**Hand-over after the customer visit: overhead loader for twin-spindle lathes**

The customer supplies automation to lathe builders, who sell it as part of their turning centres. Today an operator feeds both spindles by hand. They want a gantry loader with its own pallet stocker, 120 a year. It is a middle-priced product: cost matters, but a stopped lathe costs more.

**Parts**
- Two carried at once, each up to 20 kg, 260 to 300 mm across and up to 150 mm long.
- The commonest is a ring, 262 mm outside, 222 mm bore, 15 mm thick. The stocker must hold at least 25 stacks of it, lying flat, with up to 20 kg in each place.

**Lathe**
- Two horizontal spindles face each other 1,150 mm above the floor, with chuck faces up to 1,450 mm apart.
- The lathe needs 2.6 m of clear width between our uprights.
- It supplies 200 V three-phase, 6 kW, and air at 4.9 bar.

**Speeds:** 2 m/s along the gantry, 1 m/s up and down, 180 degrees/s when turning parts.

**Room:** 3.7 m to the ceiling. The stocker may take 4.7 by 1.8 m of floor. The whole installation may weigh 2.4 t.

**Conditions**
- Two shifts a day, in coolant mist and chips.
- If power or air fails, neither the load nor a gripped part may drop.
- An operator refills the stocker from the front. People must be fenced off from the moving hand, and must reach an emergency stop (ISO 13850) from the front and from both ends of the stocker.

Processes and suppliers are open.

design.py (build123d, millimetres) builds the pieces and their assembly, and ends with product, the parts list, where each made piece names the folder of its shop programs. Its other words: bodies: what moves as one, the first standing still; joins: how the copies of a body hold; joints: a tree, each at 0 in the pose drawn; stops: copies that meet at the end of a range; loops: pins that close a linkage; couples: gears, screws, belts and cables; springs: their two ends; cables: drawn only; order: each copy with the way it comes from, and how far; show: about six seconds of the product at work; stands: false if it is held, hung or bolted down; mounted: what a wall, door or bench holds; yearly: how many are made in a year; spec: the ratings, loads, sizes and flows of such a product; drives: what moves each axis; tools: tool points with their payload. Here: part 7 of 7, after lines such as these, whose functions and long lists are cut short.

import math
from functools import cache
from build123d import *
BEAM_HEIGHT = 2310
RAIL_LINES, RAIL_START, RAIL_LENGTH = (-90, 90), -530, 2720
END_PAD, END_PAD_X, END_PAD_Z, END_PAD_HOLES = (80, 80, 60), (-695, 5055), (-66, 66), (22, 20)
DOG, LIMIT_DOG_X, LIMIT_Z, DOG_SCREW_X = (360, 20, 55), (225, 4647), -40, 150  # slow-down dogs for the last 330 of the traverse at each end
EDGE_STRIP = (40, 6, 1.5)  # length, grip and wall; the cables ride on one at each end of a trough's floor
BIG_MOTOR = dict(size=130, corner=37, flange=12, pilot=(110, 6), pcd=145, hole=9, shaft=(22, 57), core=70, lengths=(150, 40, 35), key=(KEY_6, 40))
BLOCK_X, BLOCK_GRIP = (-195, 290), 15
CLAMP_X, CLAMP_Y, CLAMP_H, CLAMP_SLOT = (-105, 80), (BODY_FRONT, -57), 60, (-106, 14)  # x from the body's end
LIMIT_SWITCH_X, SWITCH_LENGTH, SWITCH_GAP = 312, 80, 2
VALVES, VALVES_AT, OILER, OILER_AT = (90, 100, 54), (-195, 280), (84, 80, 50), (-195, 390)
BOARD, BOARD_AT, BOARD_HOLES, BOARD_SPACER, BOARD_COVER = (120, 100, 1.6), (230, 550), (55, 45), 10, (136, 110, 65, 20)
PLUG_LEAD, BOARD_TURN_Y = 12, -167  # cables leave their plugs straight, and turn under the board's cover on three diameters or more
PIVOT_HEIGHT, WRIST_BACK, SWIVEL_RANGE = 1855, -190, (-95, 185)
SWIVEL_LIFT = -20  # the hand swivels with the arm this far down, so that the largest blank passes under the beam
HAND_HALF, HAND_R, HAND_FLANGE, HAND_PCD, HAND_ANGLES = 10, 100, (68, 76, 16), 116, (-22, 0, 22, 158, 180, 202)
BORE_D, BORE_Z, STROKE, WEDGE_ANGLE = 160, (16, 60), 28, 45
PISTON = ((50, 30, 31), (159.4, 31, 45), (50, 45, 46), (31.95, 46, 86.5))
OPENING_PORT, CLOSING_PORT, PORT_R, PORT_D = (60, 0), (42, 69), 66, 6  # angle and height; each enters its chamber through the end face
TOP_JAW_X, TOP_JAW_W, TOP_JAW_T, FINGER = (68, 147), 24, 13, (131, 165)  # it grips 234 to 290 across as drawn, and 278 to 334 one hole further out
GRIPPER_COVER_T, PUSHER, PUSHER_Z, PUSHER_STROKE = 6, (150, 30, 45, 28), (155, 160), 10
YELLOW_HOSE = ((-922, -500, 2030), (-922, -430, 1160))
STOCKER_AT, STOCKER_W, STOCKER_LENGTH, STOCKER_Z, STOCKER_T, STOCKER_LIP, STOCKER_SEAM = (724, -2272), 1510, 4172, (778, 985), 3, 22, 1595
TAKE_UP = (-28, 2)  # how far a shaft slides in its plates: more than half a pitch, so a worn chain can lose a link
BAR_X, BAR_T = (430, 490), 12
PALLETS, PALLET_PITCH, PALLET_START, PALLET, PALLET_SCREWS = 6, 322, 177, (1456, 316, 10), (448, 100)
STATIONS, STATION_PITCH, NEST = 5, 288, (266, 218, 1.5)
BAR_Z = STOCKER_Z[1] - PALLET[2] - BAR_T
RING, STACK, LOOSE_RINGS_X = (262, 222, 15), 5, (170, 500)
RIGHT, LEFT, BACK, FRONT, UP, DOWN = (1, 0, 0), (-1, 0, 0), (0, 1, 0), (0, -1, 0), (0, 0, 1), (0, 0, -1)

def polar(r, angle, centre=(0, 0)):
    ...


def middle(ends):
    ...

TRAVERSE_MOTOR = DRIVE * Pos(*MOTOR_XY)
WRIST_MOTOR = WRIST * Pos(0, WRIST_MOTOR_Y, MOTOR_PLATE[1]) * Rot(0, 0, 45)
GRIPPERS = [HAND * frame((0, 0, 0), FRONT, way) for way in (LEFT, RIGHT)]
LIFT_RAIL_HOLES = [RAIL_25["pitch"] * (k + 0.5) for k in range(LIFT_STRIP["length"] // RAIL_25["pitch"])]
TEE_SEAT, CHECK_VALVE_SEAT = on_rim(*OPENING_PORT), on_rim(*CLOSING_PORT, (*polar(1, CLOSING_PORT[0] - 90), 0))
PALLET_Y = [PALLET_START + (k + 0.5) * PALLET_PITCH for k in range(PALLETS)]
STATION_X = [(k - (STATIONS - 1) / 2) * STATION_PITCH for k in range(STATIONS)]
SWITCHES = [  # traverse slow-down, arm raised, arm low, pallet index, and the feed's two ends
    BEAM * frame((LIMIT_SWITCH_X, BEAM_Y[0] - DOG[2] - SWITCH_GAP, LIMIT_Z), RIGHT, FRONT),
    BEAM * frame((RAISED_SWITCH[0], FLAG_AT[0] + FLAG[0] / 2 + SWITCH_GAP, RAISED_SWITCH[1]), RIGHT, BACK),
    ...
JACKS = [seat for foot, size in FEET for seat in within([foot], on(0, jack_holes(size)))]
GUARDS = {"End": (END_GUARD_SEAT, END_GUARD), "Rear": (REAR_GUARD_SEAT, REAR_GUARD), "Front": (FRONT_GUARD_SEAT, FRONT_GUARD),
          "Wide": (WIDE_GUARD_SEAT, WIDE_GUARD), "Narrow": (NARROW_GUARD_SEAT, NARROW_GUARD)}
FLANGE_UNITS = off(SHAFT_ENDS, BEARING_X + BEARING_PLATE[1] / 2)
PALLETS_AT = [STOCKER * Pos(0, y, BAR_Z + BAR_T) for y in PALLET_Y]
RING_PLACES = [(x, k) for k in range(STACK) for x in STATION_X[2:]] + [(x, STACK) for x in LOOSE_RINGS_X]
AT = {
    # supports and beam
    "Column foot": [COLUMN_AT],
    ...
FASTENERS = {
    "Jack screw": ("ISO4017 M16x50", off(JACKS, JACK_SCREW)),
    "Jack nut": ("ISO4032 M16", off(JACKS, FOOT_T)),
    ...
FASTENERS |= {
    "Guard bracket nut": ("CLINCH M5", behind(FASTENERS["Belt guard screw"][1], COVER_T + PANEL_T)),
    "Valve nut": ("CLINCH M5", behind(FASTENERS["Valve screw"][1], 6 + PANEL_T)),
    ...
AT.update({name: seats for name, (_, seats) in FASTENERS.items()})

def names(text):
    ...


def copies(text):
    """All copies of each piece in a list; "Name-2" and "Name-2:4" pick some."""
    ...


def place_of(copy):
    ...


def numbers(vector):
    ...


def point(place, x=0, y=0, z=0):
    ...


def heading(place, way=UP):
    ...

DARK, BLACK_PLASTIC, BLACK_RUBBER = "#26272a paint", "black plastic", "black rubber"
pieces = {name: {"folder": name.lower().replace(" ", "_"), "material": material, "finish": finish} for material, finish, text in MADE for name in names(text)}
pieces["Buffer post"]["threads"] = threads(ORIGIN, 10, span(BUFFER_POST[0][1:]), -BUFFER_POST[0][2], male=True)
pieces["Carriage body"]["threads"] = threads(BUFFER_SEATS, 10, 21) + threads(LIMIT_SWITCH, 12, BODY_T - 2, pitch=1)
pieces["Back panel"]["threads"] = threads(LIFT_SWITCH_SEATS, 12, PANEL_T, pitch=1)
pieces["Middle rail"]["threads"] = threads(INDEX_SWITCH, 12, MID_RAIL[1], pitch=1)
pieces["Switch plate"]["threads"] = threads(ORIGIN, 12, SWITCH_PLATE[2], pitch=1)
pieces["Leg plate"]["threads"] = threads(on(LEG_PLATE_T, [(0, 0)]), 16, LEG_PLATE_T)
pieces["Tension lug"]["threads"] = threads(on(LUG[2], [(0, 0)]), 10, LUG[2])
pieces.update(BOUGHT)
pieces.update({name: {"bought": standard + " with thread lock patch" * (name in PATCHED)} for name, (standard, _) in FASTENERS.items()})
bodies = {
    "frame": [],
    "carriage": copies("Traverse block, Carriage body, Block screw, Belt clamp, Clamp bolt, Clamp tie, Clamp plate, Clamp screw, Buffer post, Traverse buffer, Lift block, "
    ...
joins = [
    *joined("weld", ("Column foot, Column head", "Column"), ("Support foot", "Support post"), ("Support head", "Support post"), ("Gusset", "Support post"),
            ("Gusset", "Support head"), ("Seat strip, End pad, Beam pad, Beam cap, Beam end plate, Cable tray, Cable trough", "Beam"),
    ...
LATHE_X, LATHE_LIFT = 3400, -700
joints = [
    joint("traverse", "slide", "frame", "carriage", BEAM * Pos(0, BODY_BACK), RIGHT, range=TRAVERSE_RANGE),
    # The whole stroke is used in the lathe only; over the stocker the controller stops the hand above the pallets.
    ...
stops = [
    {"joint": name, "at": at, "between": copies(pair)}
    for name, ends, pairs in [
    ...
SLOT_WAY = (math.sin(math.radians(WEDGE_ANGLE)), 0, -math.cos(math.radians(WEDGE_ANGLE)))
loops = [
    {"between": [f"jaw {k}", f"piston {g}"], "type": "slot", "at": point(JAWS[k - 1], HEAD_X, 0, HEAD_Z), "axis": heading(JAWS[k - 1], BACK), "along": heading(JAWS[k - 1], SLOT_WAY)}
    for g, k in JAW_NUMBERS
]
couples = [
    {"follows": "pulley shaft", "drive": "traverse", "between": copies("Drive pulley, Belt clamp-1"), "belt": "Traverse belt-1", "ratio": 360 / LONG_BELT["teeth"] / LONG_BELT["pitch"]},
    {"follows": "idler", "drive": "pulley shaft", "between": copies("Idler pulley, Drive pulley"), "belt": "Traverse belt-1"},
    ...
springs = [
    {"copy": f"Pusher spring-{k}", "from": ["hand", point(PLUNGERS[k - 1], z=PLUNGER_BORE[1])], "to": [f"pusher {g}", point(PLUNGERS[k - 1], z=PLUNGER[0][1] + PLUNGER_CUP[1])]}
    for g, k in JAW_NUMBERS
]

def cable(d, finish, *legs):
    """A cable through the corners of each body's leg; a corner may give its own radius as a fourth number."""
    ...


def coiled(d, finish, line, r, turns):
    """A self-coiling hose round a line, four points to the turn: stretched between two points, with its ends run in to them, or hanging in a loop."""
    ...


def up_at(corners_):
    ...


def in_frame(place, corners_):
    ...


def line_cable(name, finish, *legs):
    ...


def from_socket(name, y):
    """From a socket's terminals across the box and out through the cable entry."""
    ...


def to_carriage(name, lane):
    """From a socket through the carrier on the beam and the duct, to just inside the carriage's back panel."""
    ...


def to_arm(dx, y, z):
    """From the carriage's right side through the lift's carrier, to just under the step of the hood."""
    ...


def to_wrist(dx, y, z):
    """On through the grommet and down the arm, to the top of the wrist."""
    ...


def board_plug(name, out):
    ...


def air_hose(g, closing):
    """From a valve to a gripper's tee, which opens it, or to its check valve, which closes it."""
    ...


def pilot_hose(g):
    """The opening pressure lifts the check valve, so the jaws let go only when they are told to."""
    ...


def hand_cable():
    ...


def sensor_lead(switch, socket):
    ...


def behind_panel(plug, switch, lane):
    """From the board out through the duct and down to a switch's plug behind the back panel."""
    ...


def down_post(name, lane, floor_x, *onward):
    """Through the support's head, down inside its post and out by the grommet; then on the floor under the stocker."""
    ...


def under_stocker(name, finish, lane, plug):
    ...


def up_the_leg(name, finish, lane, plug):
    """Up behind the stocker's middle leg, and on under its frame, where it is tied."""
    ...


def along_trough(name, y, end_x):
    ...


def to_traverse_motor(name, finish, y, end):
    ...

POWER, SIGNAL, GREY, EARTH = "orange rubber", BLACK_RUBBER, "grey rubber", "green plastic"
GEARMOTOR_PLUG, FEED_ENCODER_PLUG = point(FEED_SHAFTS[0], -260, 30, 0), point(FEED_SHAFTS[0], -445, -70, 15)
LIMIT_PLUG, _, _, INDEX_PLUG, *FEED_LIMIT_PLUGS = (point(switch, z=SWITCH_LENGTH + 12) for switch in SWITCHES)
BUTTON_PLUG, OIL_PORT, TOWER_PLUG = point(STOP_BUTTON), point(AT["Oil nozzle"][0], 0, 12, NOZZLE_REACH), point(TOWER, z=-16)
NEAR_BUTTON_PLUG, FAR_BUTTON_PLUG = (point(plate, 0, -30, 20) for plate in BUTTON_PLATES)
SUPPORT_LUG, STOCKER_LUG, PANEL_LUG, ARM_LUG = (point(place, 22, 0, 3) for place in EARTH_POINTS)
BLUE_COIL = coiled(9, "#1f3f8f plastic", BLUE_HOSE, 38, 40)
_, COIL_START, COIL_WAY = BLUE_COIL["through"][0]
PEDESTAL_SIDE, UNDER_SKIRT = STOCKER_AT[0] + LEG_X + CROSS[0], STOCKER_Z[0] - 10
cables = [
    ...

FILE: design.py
    line_cable("wrist power", POWER, *to_carriage("wrist power", 2), *to_wrist(0, -295, 457), ("arm", in_frame(WRIST_MOTOR, [(39, 0, -58)]))),
    line_cable("wrist encoder", SIGNAL, *to_carriage("wrist encoder", 3), *to_wrist(0, -304, 448), ("arm", in_frame(WRIST_MOTOR, [(85, 0, -107), (35, 0, -107)]))),
    line_cable("multicore", GREY, *to_carriage("multicore", 4), ("carriage", up_at([(-90, -140, 640), (BOARD_AT[0] - 72, BOARD_TURN_Y, 640)]) + board_plug("J1", 0)[1::-1])),
    line_cable("air", "blue plastic", *to_carriage("air", 5), ("carriage", up_at([(-125, -150, 400), (-125, -126, VALVES_AT[1]), (VALVES_AT[0] + 30, -126, VALVES_AT[1])]))),
    *(air_hose(g, closing) for g in range(len(GRIPPERS)) for closing in (0, 1)),
    *(pilot_hose(g) for g in range(len(GRIPPERS))),
    hand_cable(),
    *(sensor_lead(switch, socket) for switch, socket in zip(AT["Jaw switch"] + AT["Seat switch"], (0, 1, 5, 4, 2, 3))),
    cable(4, BLACK_RUBBER, ("carriage", board_plug("J3", -150) + up_at([(330, -125, 385), (330, -125, 230), (330, -150, 190), (LIMIT_SWITCH_X, -225, 100), (LIMIT_SWITCH_X, -225, LIMIT_Z)])
                            + [LIMIT_PLUG])),
    behind_panel("J4", SWITCHES[1], 0),
    behind_panel("J5", SWITCHES[2], 1),
    cable(6, GREY, ("carriage", board_plug("J6", 100) + up_at([(-110, -122, 650), (-110, -122, 310), (VALVES_AT[0] + 30, -122, 310)]))),
    cable(4, GREY, ("carriage", board_plug("J7", 105) + up_at([(-118, -132, 655), (-118, -132, OILER_AT[1]), (OILER_AT[0] + 22, -132, OILER_AT[1])]))),
    to_traverse_motor("traverse power", POWER, 166, point(TRAVERSE_MOTOR, 84.5, 0, -116)),
    to_traverse_motor("traverse encoder", SIGNAL, 182, point(TRAVERSE_MOTOR, 59.5, 0, -207.5)),
    under_stocker("feed power", BLACK_RUBBER, 0, GEARMOTOR_PLUG),
    under_stocker("feed encoder", SIGNAL, 1, FEED_ENCODER_PLUG),
    under_stocker("stocker earth", EARTH, 2, STOCKER_LUG),
    up_the_leg("index", BLACK_RUBBER, 3, INDEX_PLUG),
    up_the_leg("near limit", BLACK_RUBBER, 4, FEED_LIMIT_PLUGS[0]),
    up_the_leg("far limit", BLACK_RUBBER, 5, FEED_LIMIT_PLUGS[1]),
    up_the_leg("far stop", GREY, 8, FAR_BUTTON_PLUG),
    line_cable("near stop", GREY, down_post("near stop", 6, PEDESTAL_SIDE, (PEDESTAL_SIDE, NEAR_BUTTON_PLUG[1], UNDER_SKIRT), (*NEAR_BUTTON_PLUG[:2], UNDER_SKIRT), NEAR_BUTTON_PLUG)),
    line_cable("guard stop", GREY, down_post("guard stop", 7, 1420, (2115, -940, 3), (2115, BUTTON_PLUG[1], 200), (2115, *BUTTON_PLUG[1:]), BUTTON_PLUG)),
    line_cable("tower", GREY, ("frame", along_trough("tower", 166, 5240) + up_at([(5240, 166, 180), (5240, -700, 180), (5240, -700, -20)])
                               + [(*TOWER_PLUG[:2], BEAM_HEIGHT - 20), TOWER_PLUG])),
    line_cable("support earth", EARTH, ("frame", from_socket("support earth", 250) + [(SUPPORT_LUG[0], 250, SUPPORT_LUG[2] + 40), (SUPPORT_LUG[0], 280, SUPPORT_LUG[2]), SUPPORT_LUG])),
    line_cable("carriage earth", EARTH, *to_carriage("carriage earth", 6), ("carriage", up_at([(PANEL_LUG[0], -135, 490), (*PANEL_LUG[:2], 475)]) + [PANEL_LUG])),
    cable(5, EARTH, ("carriage", [PANEL_LUG] + up_at([(*PANEL_LUG[:2], 465), (40, -150, 465)])), *to_arm(7, -287, 465),
          ("arm", up_at([(123, -287, 860), (*ARM_LUG[:2], 925)]) + [ARM_LUG])),
    cable(4, "clear", ("carriage", up_at([(OILER_AT[0] + 23, -138, 365), (OIL_PORT[0], -138, 365), (OIL_PORT[0], -175, 200), (OIL_PORT[0], -175, 105), (*OIL_PORT[:2], 80)]) + [OIL_PORT])),
    # The air hoses for the blow gun that hang on the end guard; their hooks and the gun are left off
    coiled(9, "#d9b62c plastic", YELLOW_HOSE, 45, 4),
    cable(9, BLUE_COIL["finish"], ("frame", [YELLOW_HOSE[-1], numbers(Vector(COIL_START) - Vector(COIL_WAY) * 45), COIL_START])),
    BLUE_COIL,
]


def put(way, travel, text, **more):
    """One step for each item of the list."""
    return [{"put": [item] if item[0] == "@" else copies(item), "from": list(way), "travel": travel, **more} for item in names(text)]


def together(way, travel, text):
    return [{"put": copies(text), "from": list(way), "travel": travel}]


def by_path(steps, *moves):
    return [{"put": step["put"], "path": [list(move) for move in moves]} for step in steps]


def start(text):
    return [{"put": copies(text)}]


def wound(text):
    return [{"put": copies(item), "in_place": "wound"} for item in names(text)]

def along(text, travel=None, way=UP, **more):
    """Steps that bring each copy in along its own axis; a screw comes from its own length away."""
    steps = []
    for item in names(text):
        far = travel or int(FASTENERS[item.partition("-")[0]][0].rpartition("x")[2]) + 30
        ways = {}
        for copy in copies(item):
            ways.setdefault(tuple(heading(place_of(copy), way)), []).append(copy)
        steps += [{"put": found, "from": list(direction), "travel": far, **more} for direction, found in ways.items()]
    return steps


def group(name, *steps):
    return [{"group": name, "steps": [step for some in steps for step in some]}]


def with_nuts(name, sheet, nuts):
    """A sheet whose nuts are pressed in on the bench."""
    return group(name, start(sheet), along(nuts, 15))


def bearing(way, travel, size, k):
    return together(way, travel, f"Bearing {size} outer ring-{k}, Bearing {size} inner ring-{k}")


def motor(way, travel, name, k):
    return together(way, travel, ", ".join(f"{name} {part}-{k}" for part in ("stator", "rotor", "brake", "encoder")))


def gripper_steps(g):
    """A gripper is built and tried on the bench, and bolted to the carrier."""
    out, back, three, two = heading(GRIPPERS[g - 1]), heading(GRIPPERS[g - 1], DOWN), f"{3 * g - 2}:{3 * g}", f"{2 * g - 1}:{2 * g}"
    return [
        *group(f"piston {g}", start(f"Piston-{g}"), put(out, 60, f"Piston seal-{g}, Piston magnet-{g}, Rod dowel-{g}"), wound(f"Piston guide-{g}")),
        *group(f"wedge {g}", start(f"Wedge-{g}"), along(f"Master jaw-{three}", 60, SLOT_WAY)),
        *group(f"gripper {g}", start(f"Gripper body-{g}"), put(back, 70, f"Rod seal-{g}"), wound(f"Rod guide-{g}"), put(back, 100, f"@piston {g}"),
               put(out, 100, f"@wedge {g}, Wedge screw-{g}, Pusher spring-{three}, Plunger-{three}, Gripper cover-{g}, Gripper cover screw-{three}, Grease nipple-{g}"),
               put(out, 60, f"Top jaw-{three}, Jaw screw-{6 * g - 5}:{6 * g}, Pusher-{g}, Pusher screw-{three}"),
               along(f"Check valve-{g}, Jaw switch-{two}, Seat switch-{g}, Hand switch nut-{two}, Hand switch nut-{4 + g}", 40)),
        *put(out, 60, f"Body seal-{g}, @gripper {g}"),
        *along(f"Gripper screw-{6 * g - 5}:{6 * g}"),
    ]


def lift_rail_steps(k):
    first, covered = (k - 1) * len(LIFT_RAIL_HOLES) + 1, 4
    blocks = f"Lift block-{2 * k - 1}:{2 * k}"
    return [
        *group(f"lift guide {k}", start(f"Lift rail-{k}"), put(DOWN, 300, f"Lift block-{2 * k}, Lift block-{2 * k - 1}")),
        *put(BACK, 100, f"@lift guide {k}"),
        *along(f"Lift rail screw-{first + covered}:{k * len(LIFT_RAIL_HOLES)}"),
        *along(f"Lift rail screw-{first}:{first + covered - 1}", aside={block: [0, 0, 400] for block in copies(blocks)}),
    ]


def feed_shaft_steps(k):
    ends, keys = f"{2 * k - 1}:{2 * k}", f"Feed key-{2 * k - 1}:{2 * k}"
    drive = put(UP, 20, "Gearmotor key") + together(RIGHT, 500, "Gearmotor, Gearmotor sleeve") if k == 1 else []
    units = [together(heading(FLANGE_UNITS[n - 1]), 130, f"Flange bearing housing-{n}, Flange bearing insert-{n}") for n in (2 * k - 1, 2 * k)]
    return group(f"feed shaft {k}", start(f"Feed shaft-{k}"), drive, *units, put(UP, 20, keys), along(f"Sprocket-{ends}", 70), along(f"Sprocket screw-{ends}, Bearing set screw-{ends}"))


RAIL_GAP = (END_PAD_X[0] + END_PAD[0] / 2 + RAIL_START) / 2
STOCKER_FEET = [foot for pair in zip(copies("Levelling foot"), copies("Anchor foot")) for foot in pair]
GUARD_WAYS, GUARD_NUTS = {name: heading(seat) for name, (seat, _) in GUARDS.items()}, {"End": ["Kick panel nut"], "Front": ["Stop button nut"]}

# Every screw of the drives, carriage, arm and hand that has no patch or lock washer is set with medium thread-locker, which also seals the sleeve's screws.
order = [
    # supports and beam
    *group("column", start("Column foot"), put(UP, 100, "Column, Column head")),
    *put(UP, 100, "@column"),
    *(step for k in (1, 2) for step in group(f"support {k}", start(f"Support foot-{k}"), put(UP, 100, f"Support post-{k}, Support head-{k}"),
                                             put(FRONT, 250, f"Gusset-{2 * k - 1}:{2 * k}")) + put(UP, 100, f"@support {k}")),
    *put(UP, 200, "Floor anchor"),
    *(step for k in range(1, len(JACKS) + 1) for step in group(f"jack {k}", start(f"Jack screw-{k}"), put(DOWN, 50, f"Jack nut-{k}")) + put(UP, 100, f"@jack {k}")),
    *put(LEFT, 50, "Post grommet, Post cover"),
    *along("Post cover screw"),
    *group("beam", start("Beam"), put(FRONT, 150, "Seat strip-1:2, Seat strip-3:4, Seat strip-5:6, End pad, Switch dog"), put(DOWN, 60, "Beam pad"), put(LEFT, 60, "Beam cap"),
           put(RIGHT, 60, "Beam end plate"), put(UP, 100, "Cable tray"), put(BACK, 60, "Cable trough-1, Cable trough-2, Cable trough-3, Cable trough-4, Cable trough-5"),
           *(by_path(start(strip), heading(place_of(strip), (0, 0, EDGE_STRIP[1] + 0.5)), (0, 0, 60)) for strip in copies("Edge strip")),
           put(FRONT, 100, "Traverse rail-1:2, Traverse rail-3:4"), along("Rail screw, Switch dog screw"),
           [{"put": copies(f"Traverse block-{pair}"), "path": [[RAIL_GAP - x, 0, 0], [0, -150, 0]]} for pair, x in (("3:4", BLOCK_X[1]), ("1:2", BLOCK_X[0]))]),
    *put(UP, 300, "@beam"),
    *along("Beam washer", 20),
    *along(", ".join(copies("Beam bolt")), 150),
    *group("sockets", start("Socket box"), put(BACK, 50, "Socket, Air inlet"), along("Air inlet nut", 30), put(FRONT, 30, "Cable entry"), along("Socket screw, Entry screw")),
    *put(UP, 300, "@sockets, Earth lug-1, Earth lock washer-1"),
    *along("Socket box screw, Earth screw-1", 200),
    *put(UP, 50, "Socket box lid"),
    *along("Box lid screw"),
    # end drive and idler; each motor is slid toward its belt's other pulley to take the belt, and back until the belt is tight
    *group("pulley shaft", start("Pulley shaft"), along("Pulley key", 20, RIGHT), put(FRONT, 100, "Drive pulley")),
    *group("countershaft", start("Countershaft"), along("Shaft key-1", 20, RIGHT)),
    # The rear plate takes its bearings on the bench, and goes onto the shafts under sleeves that bear on the inner rings.
    *group("rear plate", start("Rear plate"), bearing(FRONT, 40, 6206, 2), bearing(FRONT, 40, 6205, 2)),
    *group("end drive", start("Drive plate"), bearing(BACK, 40, 6206, 1), bearing(BACK, 40, 6205, 1), put(BACK, 250, "@pulley shaft, @countershaft, Drive post, Shield spacer, Gear shield"),
           along("Shield screw", 100), put(BACK, 100, "Gear wheel, Drive pinion, @rear plate"),
           along("Post screw"), by_path(motor(BACK, 0, "Servo", 1), (0, BIG_MOTOR["shaft"][1] + 0.5, 0), (0, 0, 300)), along(", ".join(copies("Motor nut")), 12), along("Motor washer", 20), along("Motor bolt"),
           along("Shaft key-2", 20, RIGHT), put(FRONT, 80, "Counter pulley, Motor pulley, End washer-1:2"), along("End screw-1:2"), wound("Motor belt"),
           *(with_nuts(f"bracket {k}", f"Guard bracket-{k}", f"Guard bracket nut-{2 * k - 1}:{2 * k}") + put(FRONT, 80, f"@bracket {k}") for k in (1, 2)), along("Bracket foot screw")),
    *put(LEFT, 400, "@end drive"),
    *group("idler", start("Idler pulley"), bearing(BACK, 60, 6206, 3), put(FRONT, 60, "Idler sleeve"), bearing(FRONT, 60, 6206, 4), put(BACK, 90, "Idler axle"),
           put(FRONT, 40, "Idler spacer, Idler plate"), along("Axle screw")),
    *put(FRONT, 150, "@idler, Stop plate, Slot washer-1:8"),
    *along("Plate bolt, Tension screw"),
    # arm and carriage
    *group("carriage body", start("Carriage body"), put(FRONT, 80, "Stop dowel, Bracket dowel, Lift stop"), along("Lift stop screw"), along("Lift buffer, Buffer post, Traverse buffer", 40)),
    *group("carriage", start("Arm tube"), put(DOWN, 60, "Arm flange"), put(UP, 60, "Arm cap"), put(BACK, 100, "Lift strip"), put(RIGHT, 100, "Rack strip, Rack"),
           put(LEFT, 100, "Switch flag"), *(with_nuts(f"hood bracket {k}", f"Hood bracket-{k}", f"Hood nut-{2 * k - 1}:{2 * k}") + put(FRONT, 100, f"@hood bracket {k}") for k in (1, 2)),
           put(RIGHT, 60, "Arm grommet, Earth lug-4, Earth lock washer-4"), along("Earth screw-4, Rack screw"), put(DOWN, 50, "Wrist dowel"), lift_rail_steps(1), lift_rail_steps(2),
           put(BACK, 200, "@carriage body"), along("Lift block screw")),
    *put(FRONT, 400, "@carriage"),
    *along("Block screw"),
    *group("lift reducer", start("Reducer case, Reducer output, Reducer input"), put(LEFT, 100, "Reducer bracket"), along("Reducer screw"),
           put(LEFT, 60, "Oil nozzle, Lift pinion, End washer-3"), along("End screw-3")),
    *by_path([{"put": ["@lift reducer"]}], (36, 0, 0), (0, -400, 0)),
    *along("Bracket screw"),
    *put(FRONT, 300, "Proximity switch-1, Switch nut-1"),
    *motor(UP, 300, "Lift", 1),
    *along("Motor screw", 280),
    *wound("Traverse belt"),
    *(step for k, side in ((1, -1), (2, 1)) for step in group(f"clamp {k}", start(f"Belt clamp-{k}"), put(BACK, 60, f"Clamp plate-{k}"), along(f"Clamp screw-{4 * k - 3}:{4 * k}"))
      + by_path([{"put": [f"@clamp {k}"]}], (side * (5 - CLAMP_X[0]), 0, 0), (0, -300, 0))),
    *along("Clamp bolt, Clamp tie"),
    *put(LEFT, 600, "Gear band"),
    *put(FRONT, 100, "Belt guard"),
    *along("Band screw, Belt guard screw"),
    *group("back panel", start("Back panel"), along("Valve nut, Board cover nut, Cover nut, Earth nut", 15), along("Lift carrier stud", 30, DOWN),
           put(FRONT, 40, "Earth lug-3, Earth lock washer-3"), along("Earth screw-3"), put(BACK, 100, "Cable duct, Proximity switch-2:3, Switch nut-2:3"), put(DOWN, 60, "Carrier end"), along("Carrier end screw"),
           put(FRONT, 300, "Valve manifold, Lubricator"), along("Valve screw"), put(FRONT, 300, "Board spacer, Terminal board"), along("Board screw"),
           put(FRONT, 300, "Board cover"), along("Board cover screw")),
    *put(BACK, 600, "@back panel"),
    *along("Panel screw"),
    *wound("Cable carrier"),
    *along("Carrier screw", 100),
    # wrist and hand
    *group("seal ring", start("Seal ring"), put(BACK, 30, "Lip seal")),
    *group("wrist hub", start("Wrist hub"), put(BACK, 40, "Hand dowel")),
    *group("wrist input", start("Input shaft"), put(BACK, 40, "Wave generator"), along("Generator screw", 120)),
    *group("input housing", start("Input housing"), bearing(BACK, 50, 6807, 1), put(BACK, 150, "@wrist input"), bearing(FRONT, 60, 6807, 2), along("Input key", 20, RIGHT)),
    *group("wrist gear", start("Wrist sleeve"), put(FRONT, 60, "Sleeve seal"),
           together(BACK, 40, "Crossed roller outer ring, Crossed roller inner ring"), along("Ring screw"), put(BACK, 40, "@seal ring"),
           put(BACK, 100, "@wrist hub"), along("Hub screw"), put(FRONT, 100, "Flexspline"), along("Flexspline screw", 80),
           put(FRONT, 220, "Cable tube, Circular spline, @input housing"), along("Spline screw", 150)),
    *group("wrist motor", start("Motor plate"), motor(BACK, 60, "Wrist", 1), along("Wrist motor washer, Wrist motor screw", 30), put(FRONT, 50, "Wrist motor pulley"), along("Pulley screw-1", 30)),
    *group("wrist", start("Wrist housing"), put(BACK, 250, "@wrist gear"), along("Sleeve screw"), put(FRONT, 220, "@wrist motor"), along("Motor plate screw"),
           put(FRONT, 80, "Wrist input pulley, Tube bush"), along("Pulley screw-2", 40), wound("Wrist belt"), put(FRONT, 100, "Lid gasket, Wrist lid"), along("Lid screw"),
           put(BACK, 60, "Swivel stop"), along("Stop screw"),
           group("hand bracket", start("Hand bracket"), put(FRONT, 60, "Hose seal, Stop pin"), put(RIGHT, 50, "Hand pin")), put(BACK, 60, "@hand bracket"), along("Hand screw")),
    *put(DOWN, 200, "@wrist"),
    *along("Wrist screw", 400),
    *group("hand", start("Gripper carrier"), along("Air tee", 40), put(BACK, 40, "Sensor box"), along("Sensor box screw"), gripper_steps(1), gripper_steps(2)),
    *by_path([{"put": ["@hand"]}], (-HAND_HALF - 1, 0, 0), (0, 250, 0)),
    *along("Hand bolt"),
    # covers
    *group("hood", start("Hood"), put(UP, 100, "Hood top"), put(RIGHT, 80, "Lift carrier end"), along("Lift carrier end screw")),
    *wound("Lift carrier"),
    *along("Lift carrier nut", 20),
    *put(FRONT, 300, "@hood"),
    *along("Hood screw"),
    *group("cover", start("Cover front"), put(BACK, 400, "Cover side"), put(BACK, 60, "Cover bracket")),
    *put(FRONT, 450, "@cover"),
    *along("Cover screw"),
    *by_path(start("Cover bracket screw"), (0, -30, 0), (0, 0, -100)),
    # stocker
    *feed_shaft_steps(1),
    *feed_shaft_steps(2),
    *group("stocker", start("Cross member"), put(LEFT, 60, "Near side-1, Far side-1"), put(RIGHT, 60, "Near side-2, Far side-2"), along("End panel", 60, DOWN),
           put(UP, 300, "Chain track-1:2, Middle rail, Guide channel, Bearing plate, Tension lug"), put(DOWN, 200, "Switch plate, Track hanger, Chain track-3:4, Leg"),
           put(DOWN, 700, "Pedestal box"), put(DOWN, 200, "Leg rail, Leg plate"), along("Button plate, Side screw, Side nut", 30),
           [step for k, foot in enumerate(STOCKER_FEET, 1) for step in group(f"foot {k}", start(foot), put(UP, 100, f"Foot nut-{k}")) + put(DOWN, 100, f"@foot {k}")],
           put(DOWN, 150, "Caster"), put(UP, 40, "Caster nut"),
           *(by_path([{"put": [f"@feed shaft {k}"]}], (0, side * middle(TAKE_UP), 0), (0, 0, 600)) for k, side in ((1, 1), (2, -1))), along("Slot washer-9:28", 20),
           along("Bearing bolt, Gearmotor bolt", 50), along("Bearing nut", 18), put(RIGHT, 80, "Guard boss"), put(RIGHT, 30, "Earth lug-2, Earth lock washer-2"), along("Earth screw-2"),
           along("Tension nut", 20), by_path(start("Chain screw"), (0, -58, 0), (0, 0, 150)), wound("Chain"), put(UP, 100, "Sprocket guard"), along("Sprocket guard screw"),
           along("Rivet nut", 30, DOWN), put(UP, 150, "Proximity switch-4:6"), along("Switch nut-4:6", 60), put(FRONT, 60, "Pedestal front"), along("Pedestal screw"),
           put(UP, 100, "Feed stop"), along("Feed buffer, Stop button-2:3", 40), along("Stop button screw-3:6"),
           *(with_nuts(f"shaft cover {k}", f"Shaft cover-{k}", f"Shaft cover nut-{4 * k - 3}:{4 * k}") + by_path([{"put": [f"@shaft cover {k}"]}], (0, y, 0), (0, 0, 150))
             for k, y in ((1, 25), (2, -25))), along("Shaft cover screw"),
           along("Slide shoe", 60, RIGHT), put(UP, 100, "Guide shoe"),
           [step for k in (1, 2) for step in group(f"dog {k}", start(f"Chain dog-{k}"), put(DOWN, 60, f"Dog pin-{2 * k - 1}:{2 * k}"), put(UP, 60, f"Dog dowel-{k}, Dog diamond pin-{k}"))
            + put(UP, 100, f"@dog {k}")],
           put(UP, 100, "Carrier bar"), *(by_path(start(f"Shoe washer-{pick}"), (0, 0, -5), (x, 0, 0), (0, 0, 150)) for pick, x in (("1:8", 60), ("9:16", -60), ("17:20", 60))),
           along("Shoe screw, Dog screw"), put(UP, 100, "Pallet"), along("Pallet screw")),
    *put(FRONT, 4500, "@stocker"),
    *put(UP, 100, "Stocker anchor"),
    *put(UP, 150, ", ".join(f"Ring blank-{k}:{min(k + 2, len(RING_PLACES))}" for k in range(1, len(RING_PLACES), 3))),
    # guards and screen
    *(step for name, way in GUARD_WAYS.items()
      for step in group(f"{name.lower()} guard", start(f"{name} guard"), put(way, 100, f"{name} mesh"), *(along(nuts, 15) for nuts in GUARD_NUTS.get(name, ())))),
    *put(LEFT, 100, "Column tie"),
    *put(BACK, 100, "Beam tie"),
    *along("Tie screw-1:4"),
    *put(BACK, 300, "@rear guard"),
    *put(LEFT, 600, "@end guard, Kick panel, Panel pull"),
    *along("Kick panel screw"),
    *put(RIGHT, 300, "@wide guard, @narrow guard"),
    *group("stay", start("Stay"), along("Stay plate", 40, DOWN)),
    *put(UP, 100, "@stay"),
    *put(FRONT, 300, "@front guard"),
    *with_nuts("screen end", "Screen end", "Screen nut-1:3"),
    *put(RIGHT, 100, "Stop button-1, @screen end"),
    *along("Tie screw-5:6, Stay screw, Stop button screw-1:2, Screen end bolt"),
    *(step for k, name in ((1, "Left"), (2, "Right")) for step in group(f"screen {k}", start(f"{name} screen"), put(FRONT, 20, f"Pane standoff-{6 * k - 5}:{6 * k}"),
                                                                       put(BACK, 80, f"Window mesh-{k}, Window pane-{k}"), along(f"Pane screw-{6 * k - 5}:{6 * k}"))),
    *with_nuts("screen tie", "Screen tie", "Screen nut-4:7"),
    *put(UP, 600, "@screen 2, @screen 1, @screen tie, Signal tower"),
    *along("Screen screw, Guard bolt, Tie bolt"),
    *along("Guard nut, Tie nut, Tower nut", 30),
    *put(UP, 100, "Guard anchor"),
    *put(FRONT, 50, "Knob"),
]

PICK_X, PLACE_X, PICK_FEED = STOCKER_AT[0] + LOOSE_RINGS_X[1], STOCKER_AT[0] + STATION_X[1], -STOCKER_AT[1] - PALLET_Y[0]
PLACE_LIFT = BAR_Z + BAR_T + PALLET[2] + 1 + FINGER[1] - PIVOT_HEIGHT
PICK_LIFT = PLACE_LIFT + STACK * RING[2]
GRIPPED = round((RING[0] / 2 - FINGER[0]) / math.tan(math.radians(WEDGE_ANGLE)) + 0.1, 1)
OPEN, PUSHED = STROKE / 2, round(FINGER[1] - (RING[2] - NEST[2] - 1) - PUSHER_Z[1] - 0.1, 1)
EMPTY, HOLDING = (OPEN, 0), (GRIPPED, PUSHED)

show = [
    {"move": dict(zip(("feed", "traverse", "lift", "swivel", "grip 1", "pusher 1", "grip 2", "pusher 2"), (PICK_FEED, x, lift, swivel, *first, *second))), "seconds": seconds}
    for seconds, x, lift, swivel, first, second in [
        (1, PLACE_X, SWIVEL_LIFT, 0, EMPTY, HOLDING),  # the stocker brings a pallet under the beam
        (0.5, PLACE_X, SWIVEL_LIFT, -90, EMPTY, HOLDING),
        (0.7, PLACE_X, PLACE_LIFT, -90, EMPTY, HOLDING),
        (0.3, PLACE_X, PLACE_LIFT, -90, EMPTY, EMPTY),  # a finished part is set down in the nest beside a full stack
        (0.7, PLACE_X, SWIVEL_LIFT, -90, EMPTY, EMPTY),
        (1, PICK_X, SWIVEL_LIFT, 90, EMPTY, EMPTY),
        (0.6, PICK_X, PICK_LIFT, 90, (OPEN, PUSHED), EMPTY),
        (0.3, PICK_X, PICK_LIFT, 90, HOLDING, EMPTY),  # a blank is gripped
        (0.6, PICK_X, SWIVEL_LIFT, 90, HOLDING, EMPTY),
        (1.2, LATHE_X, SWIVEL_LIFT, 180, HOLDING, EMPTY),
        (0.7, LATHE_X, LATHE_LIFT, 180, HOLDING, EMPTY),
        (0.4, LATHE_X, LATHE_LIFT, 180, EMPTY, HOLDING),  # it goes to one spindle, and the finished part comes from the other
    ]
]

AIR_BAR, PAYLOAD_KG = 4.9, 20
GRIP_FORCE = round(AIR_BAR / 10 * math.pi / 4 * (BORE_D**2 - PISTON[-1][0] ** 2) * 0.9, -2)

product = {
    "name": "Gantry loader with pallet stocker for a twin-spindle lathe",
    "yearly": 120,
    "pieces": pieces,
    "bodies": bodies,
    "joins": joins,
    "joints": joints,
    "stops": stops,
    "loops": loops,
    "couples": couples,
    "springs": springs,
    "drives": [
        {"joint": "traverse", "by": copies("Servo stator, Servo rotor"), "rated": 790, "peak": 2370, "speed": 2000, "brake": True},
        {"joint": "lift", "by": copies("Lift stator, Lift rotor"), "rated": 2570, "peak": 3300, "speed": 1000, "brake": True},  # the amplifier limits its peak to the brake's force, for the grip's sake
        {"joint": "swivel", "by": copies("Wrist stator, Wrist rotor"), "rated": 89, "peak": 216, "speed": 180, "brake": True},
        *({"joint": f"grip {g}", "by": copies(f"Gripper body-{g}, Piston-{g}"), "rated": GRIP_FORCE, "peak": GRIP_FORCE, "speed": 30} for g in (1, 2)),
        {"joint": "feed", "by": copies("Gearmotor, Gearmotor sleeve"), "rated": 5900, "peak": 7000, "speed": 83, "brake": True},  # the inverter limits its peak
    ],
    "tools": [{"on": f"Gripper cover-{g}", "at": point(GRIPPERS[g - 1], z=FINGER[1]), "payload_kg": PAYLOAD_KG} for g in (1, 2)],
    # Supply, from the lathe's cabinet to the three sockets in the sealed box on the middle support; the box's cable entry grips every line:
    #   200 V three-phase from the servo amplifiers and the stocker's inverter (socket 1, 40 A contacts), each behind its own breaker and overload trip:
    #     traverse 11 A rated and 33 A peak, lift 18 A and 23 A, wrist 2.8 A and 8.4 A, stocker 2.8 A.
    #     Each power cable also carries its 24 V brake pair from the drive's brake relay.
    #     Earth leads of 6 mm2 go from this socket to the support, the stocker and the carriage, and on to the arm.
    #   5 V 0.2 A for each of the four absolute encoders, from its amplifier or inverter (socket 2), by its own screened cable.
    #   24 V 2 A control supply (socket 3): the multicore to the terminal board, which feeds the four valve coils, the lubricator and, through its 1 A fuse,
    #     the pressure switch, the traverse slow-down, arm-raised and arm-low switches, and the hand's sensor box with its four jaw and two seat switches;
    #     and the cables to the pallet index switch, the feed's two end switches, the signal tower and the three stop buttons.
    #   The stop buttons' two channels open the safety relay in the cabinet, whose contactor cuts the amplifiers and the inverter and drops every brake;
    #     it stays open after a loss of supply until it is reset.
    #   On a slow-down dog the traverse, and with the arm low the lift, may move at 300 mm/s at most; faster, the safety relay opens.
    #   Lift and traverse take turns, and the traverse speeds up at half its peak, to stay within the lathe's 6 kW.
    #   A part is gripped when the seat switch is on and both jaw switches are off.
    #   Air at 4.9 bar from the inlet to the valve manifold, and by four hoses to the grippers; the check valve in each closing port keeps the grip if a hose fails.
    #   Oil from the lubricator to the nozzle over the lift's pinion; grippers, guide blocks, gears and chains are greased by hand.
    "cables": cables,
    "order": order,
    "show": show,
    "stands": False,
    # The stocker's left feet only stand on the floor, and in the cell the screen is also bolted to the lathe's roof
    "mounted": copies("Column foot, Support foot, Floor anchor, Guard anchor, Levelling foot, Anchor foot, Stocker anchor, " + ", ".join(f"{name} guard" for name in GUARDS)),
    "spec": {
        "grams": 2100000,
        "volts": 200,
        "watts": 6000,
        "loads": [{"in": "Gripper body-1", "bar": AIR_BAR}, {"on": "Pallet-4", "newtons": STATIONS * PAYLOAD_KG * 10, "way": DOWN, "at": point(PALLETS_AT[3], z=PALLET[2])}],
        "flows": [{"of": "air", "bar": AIR_BAR, "in": point(gripper * seat, z=-14), "out": point(gripper, *polar(PORT_R, angle), z), "bore": 4}
                  for gripper in GRIPPERS for seat, angle, z in ((TEE_SEAT, OPENING_PORT[0], BORE_Z[0] - 2), (CHECK_VALVE_SEAT, CLOSING_PORT[0], BORE_Z[1] + 2))],
    },
}
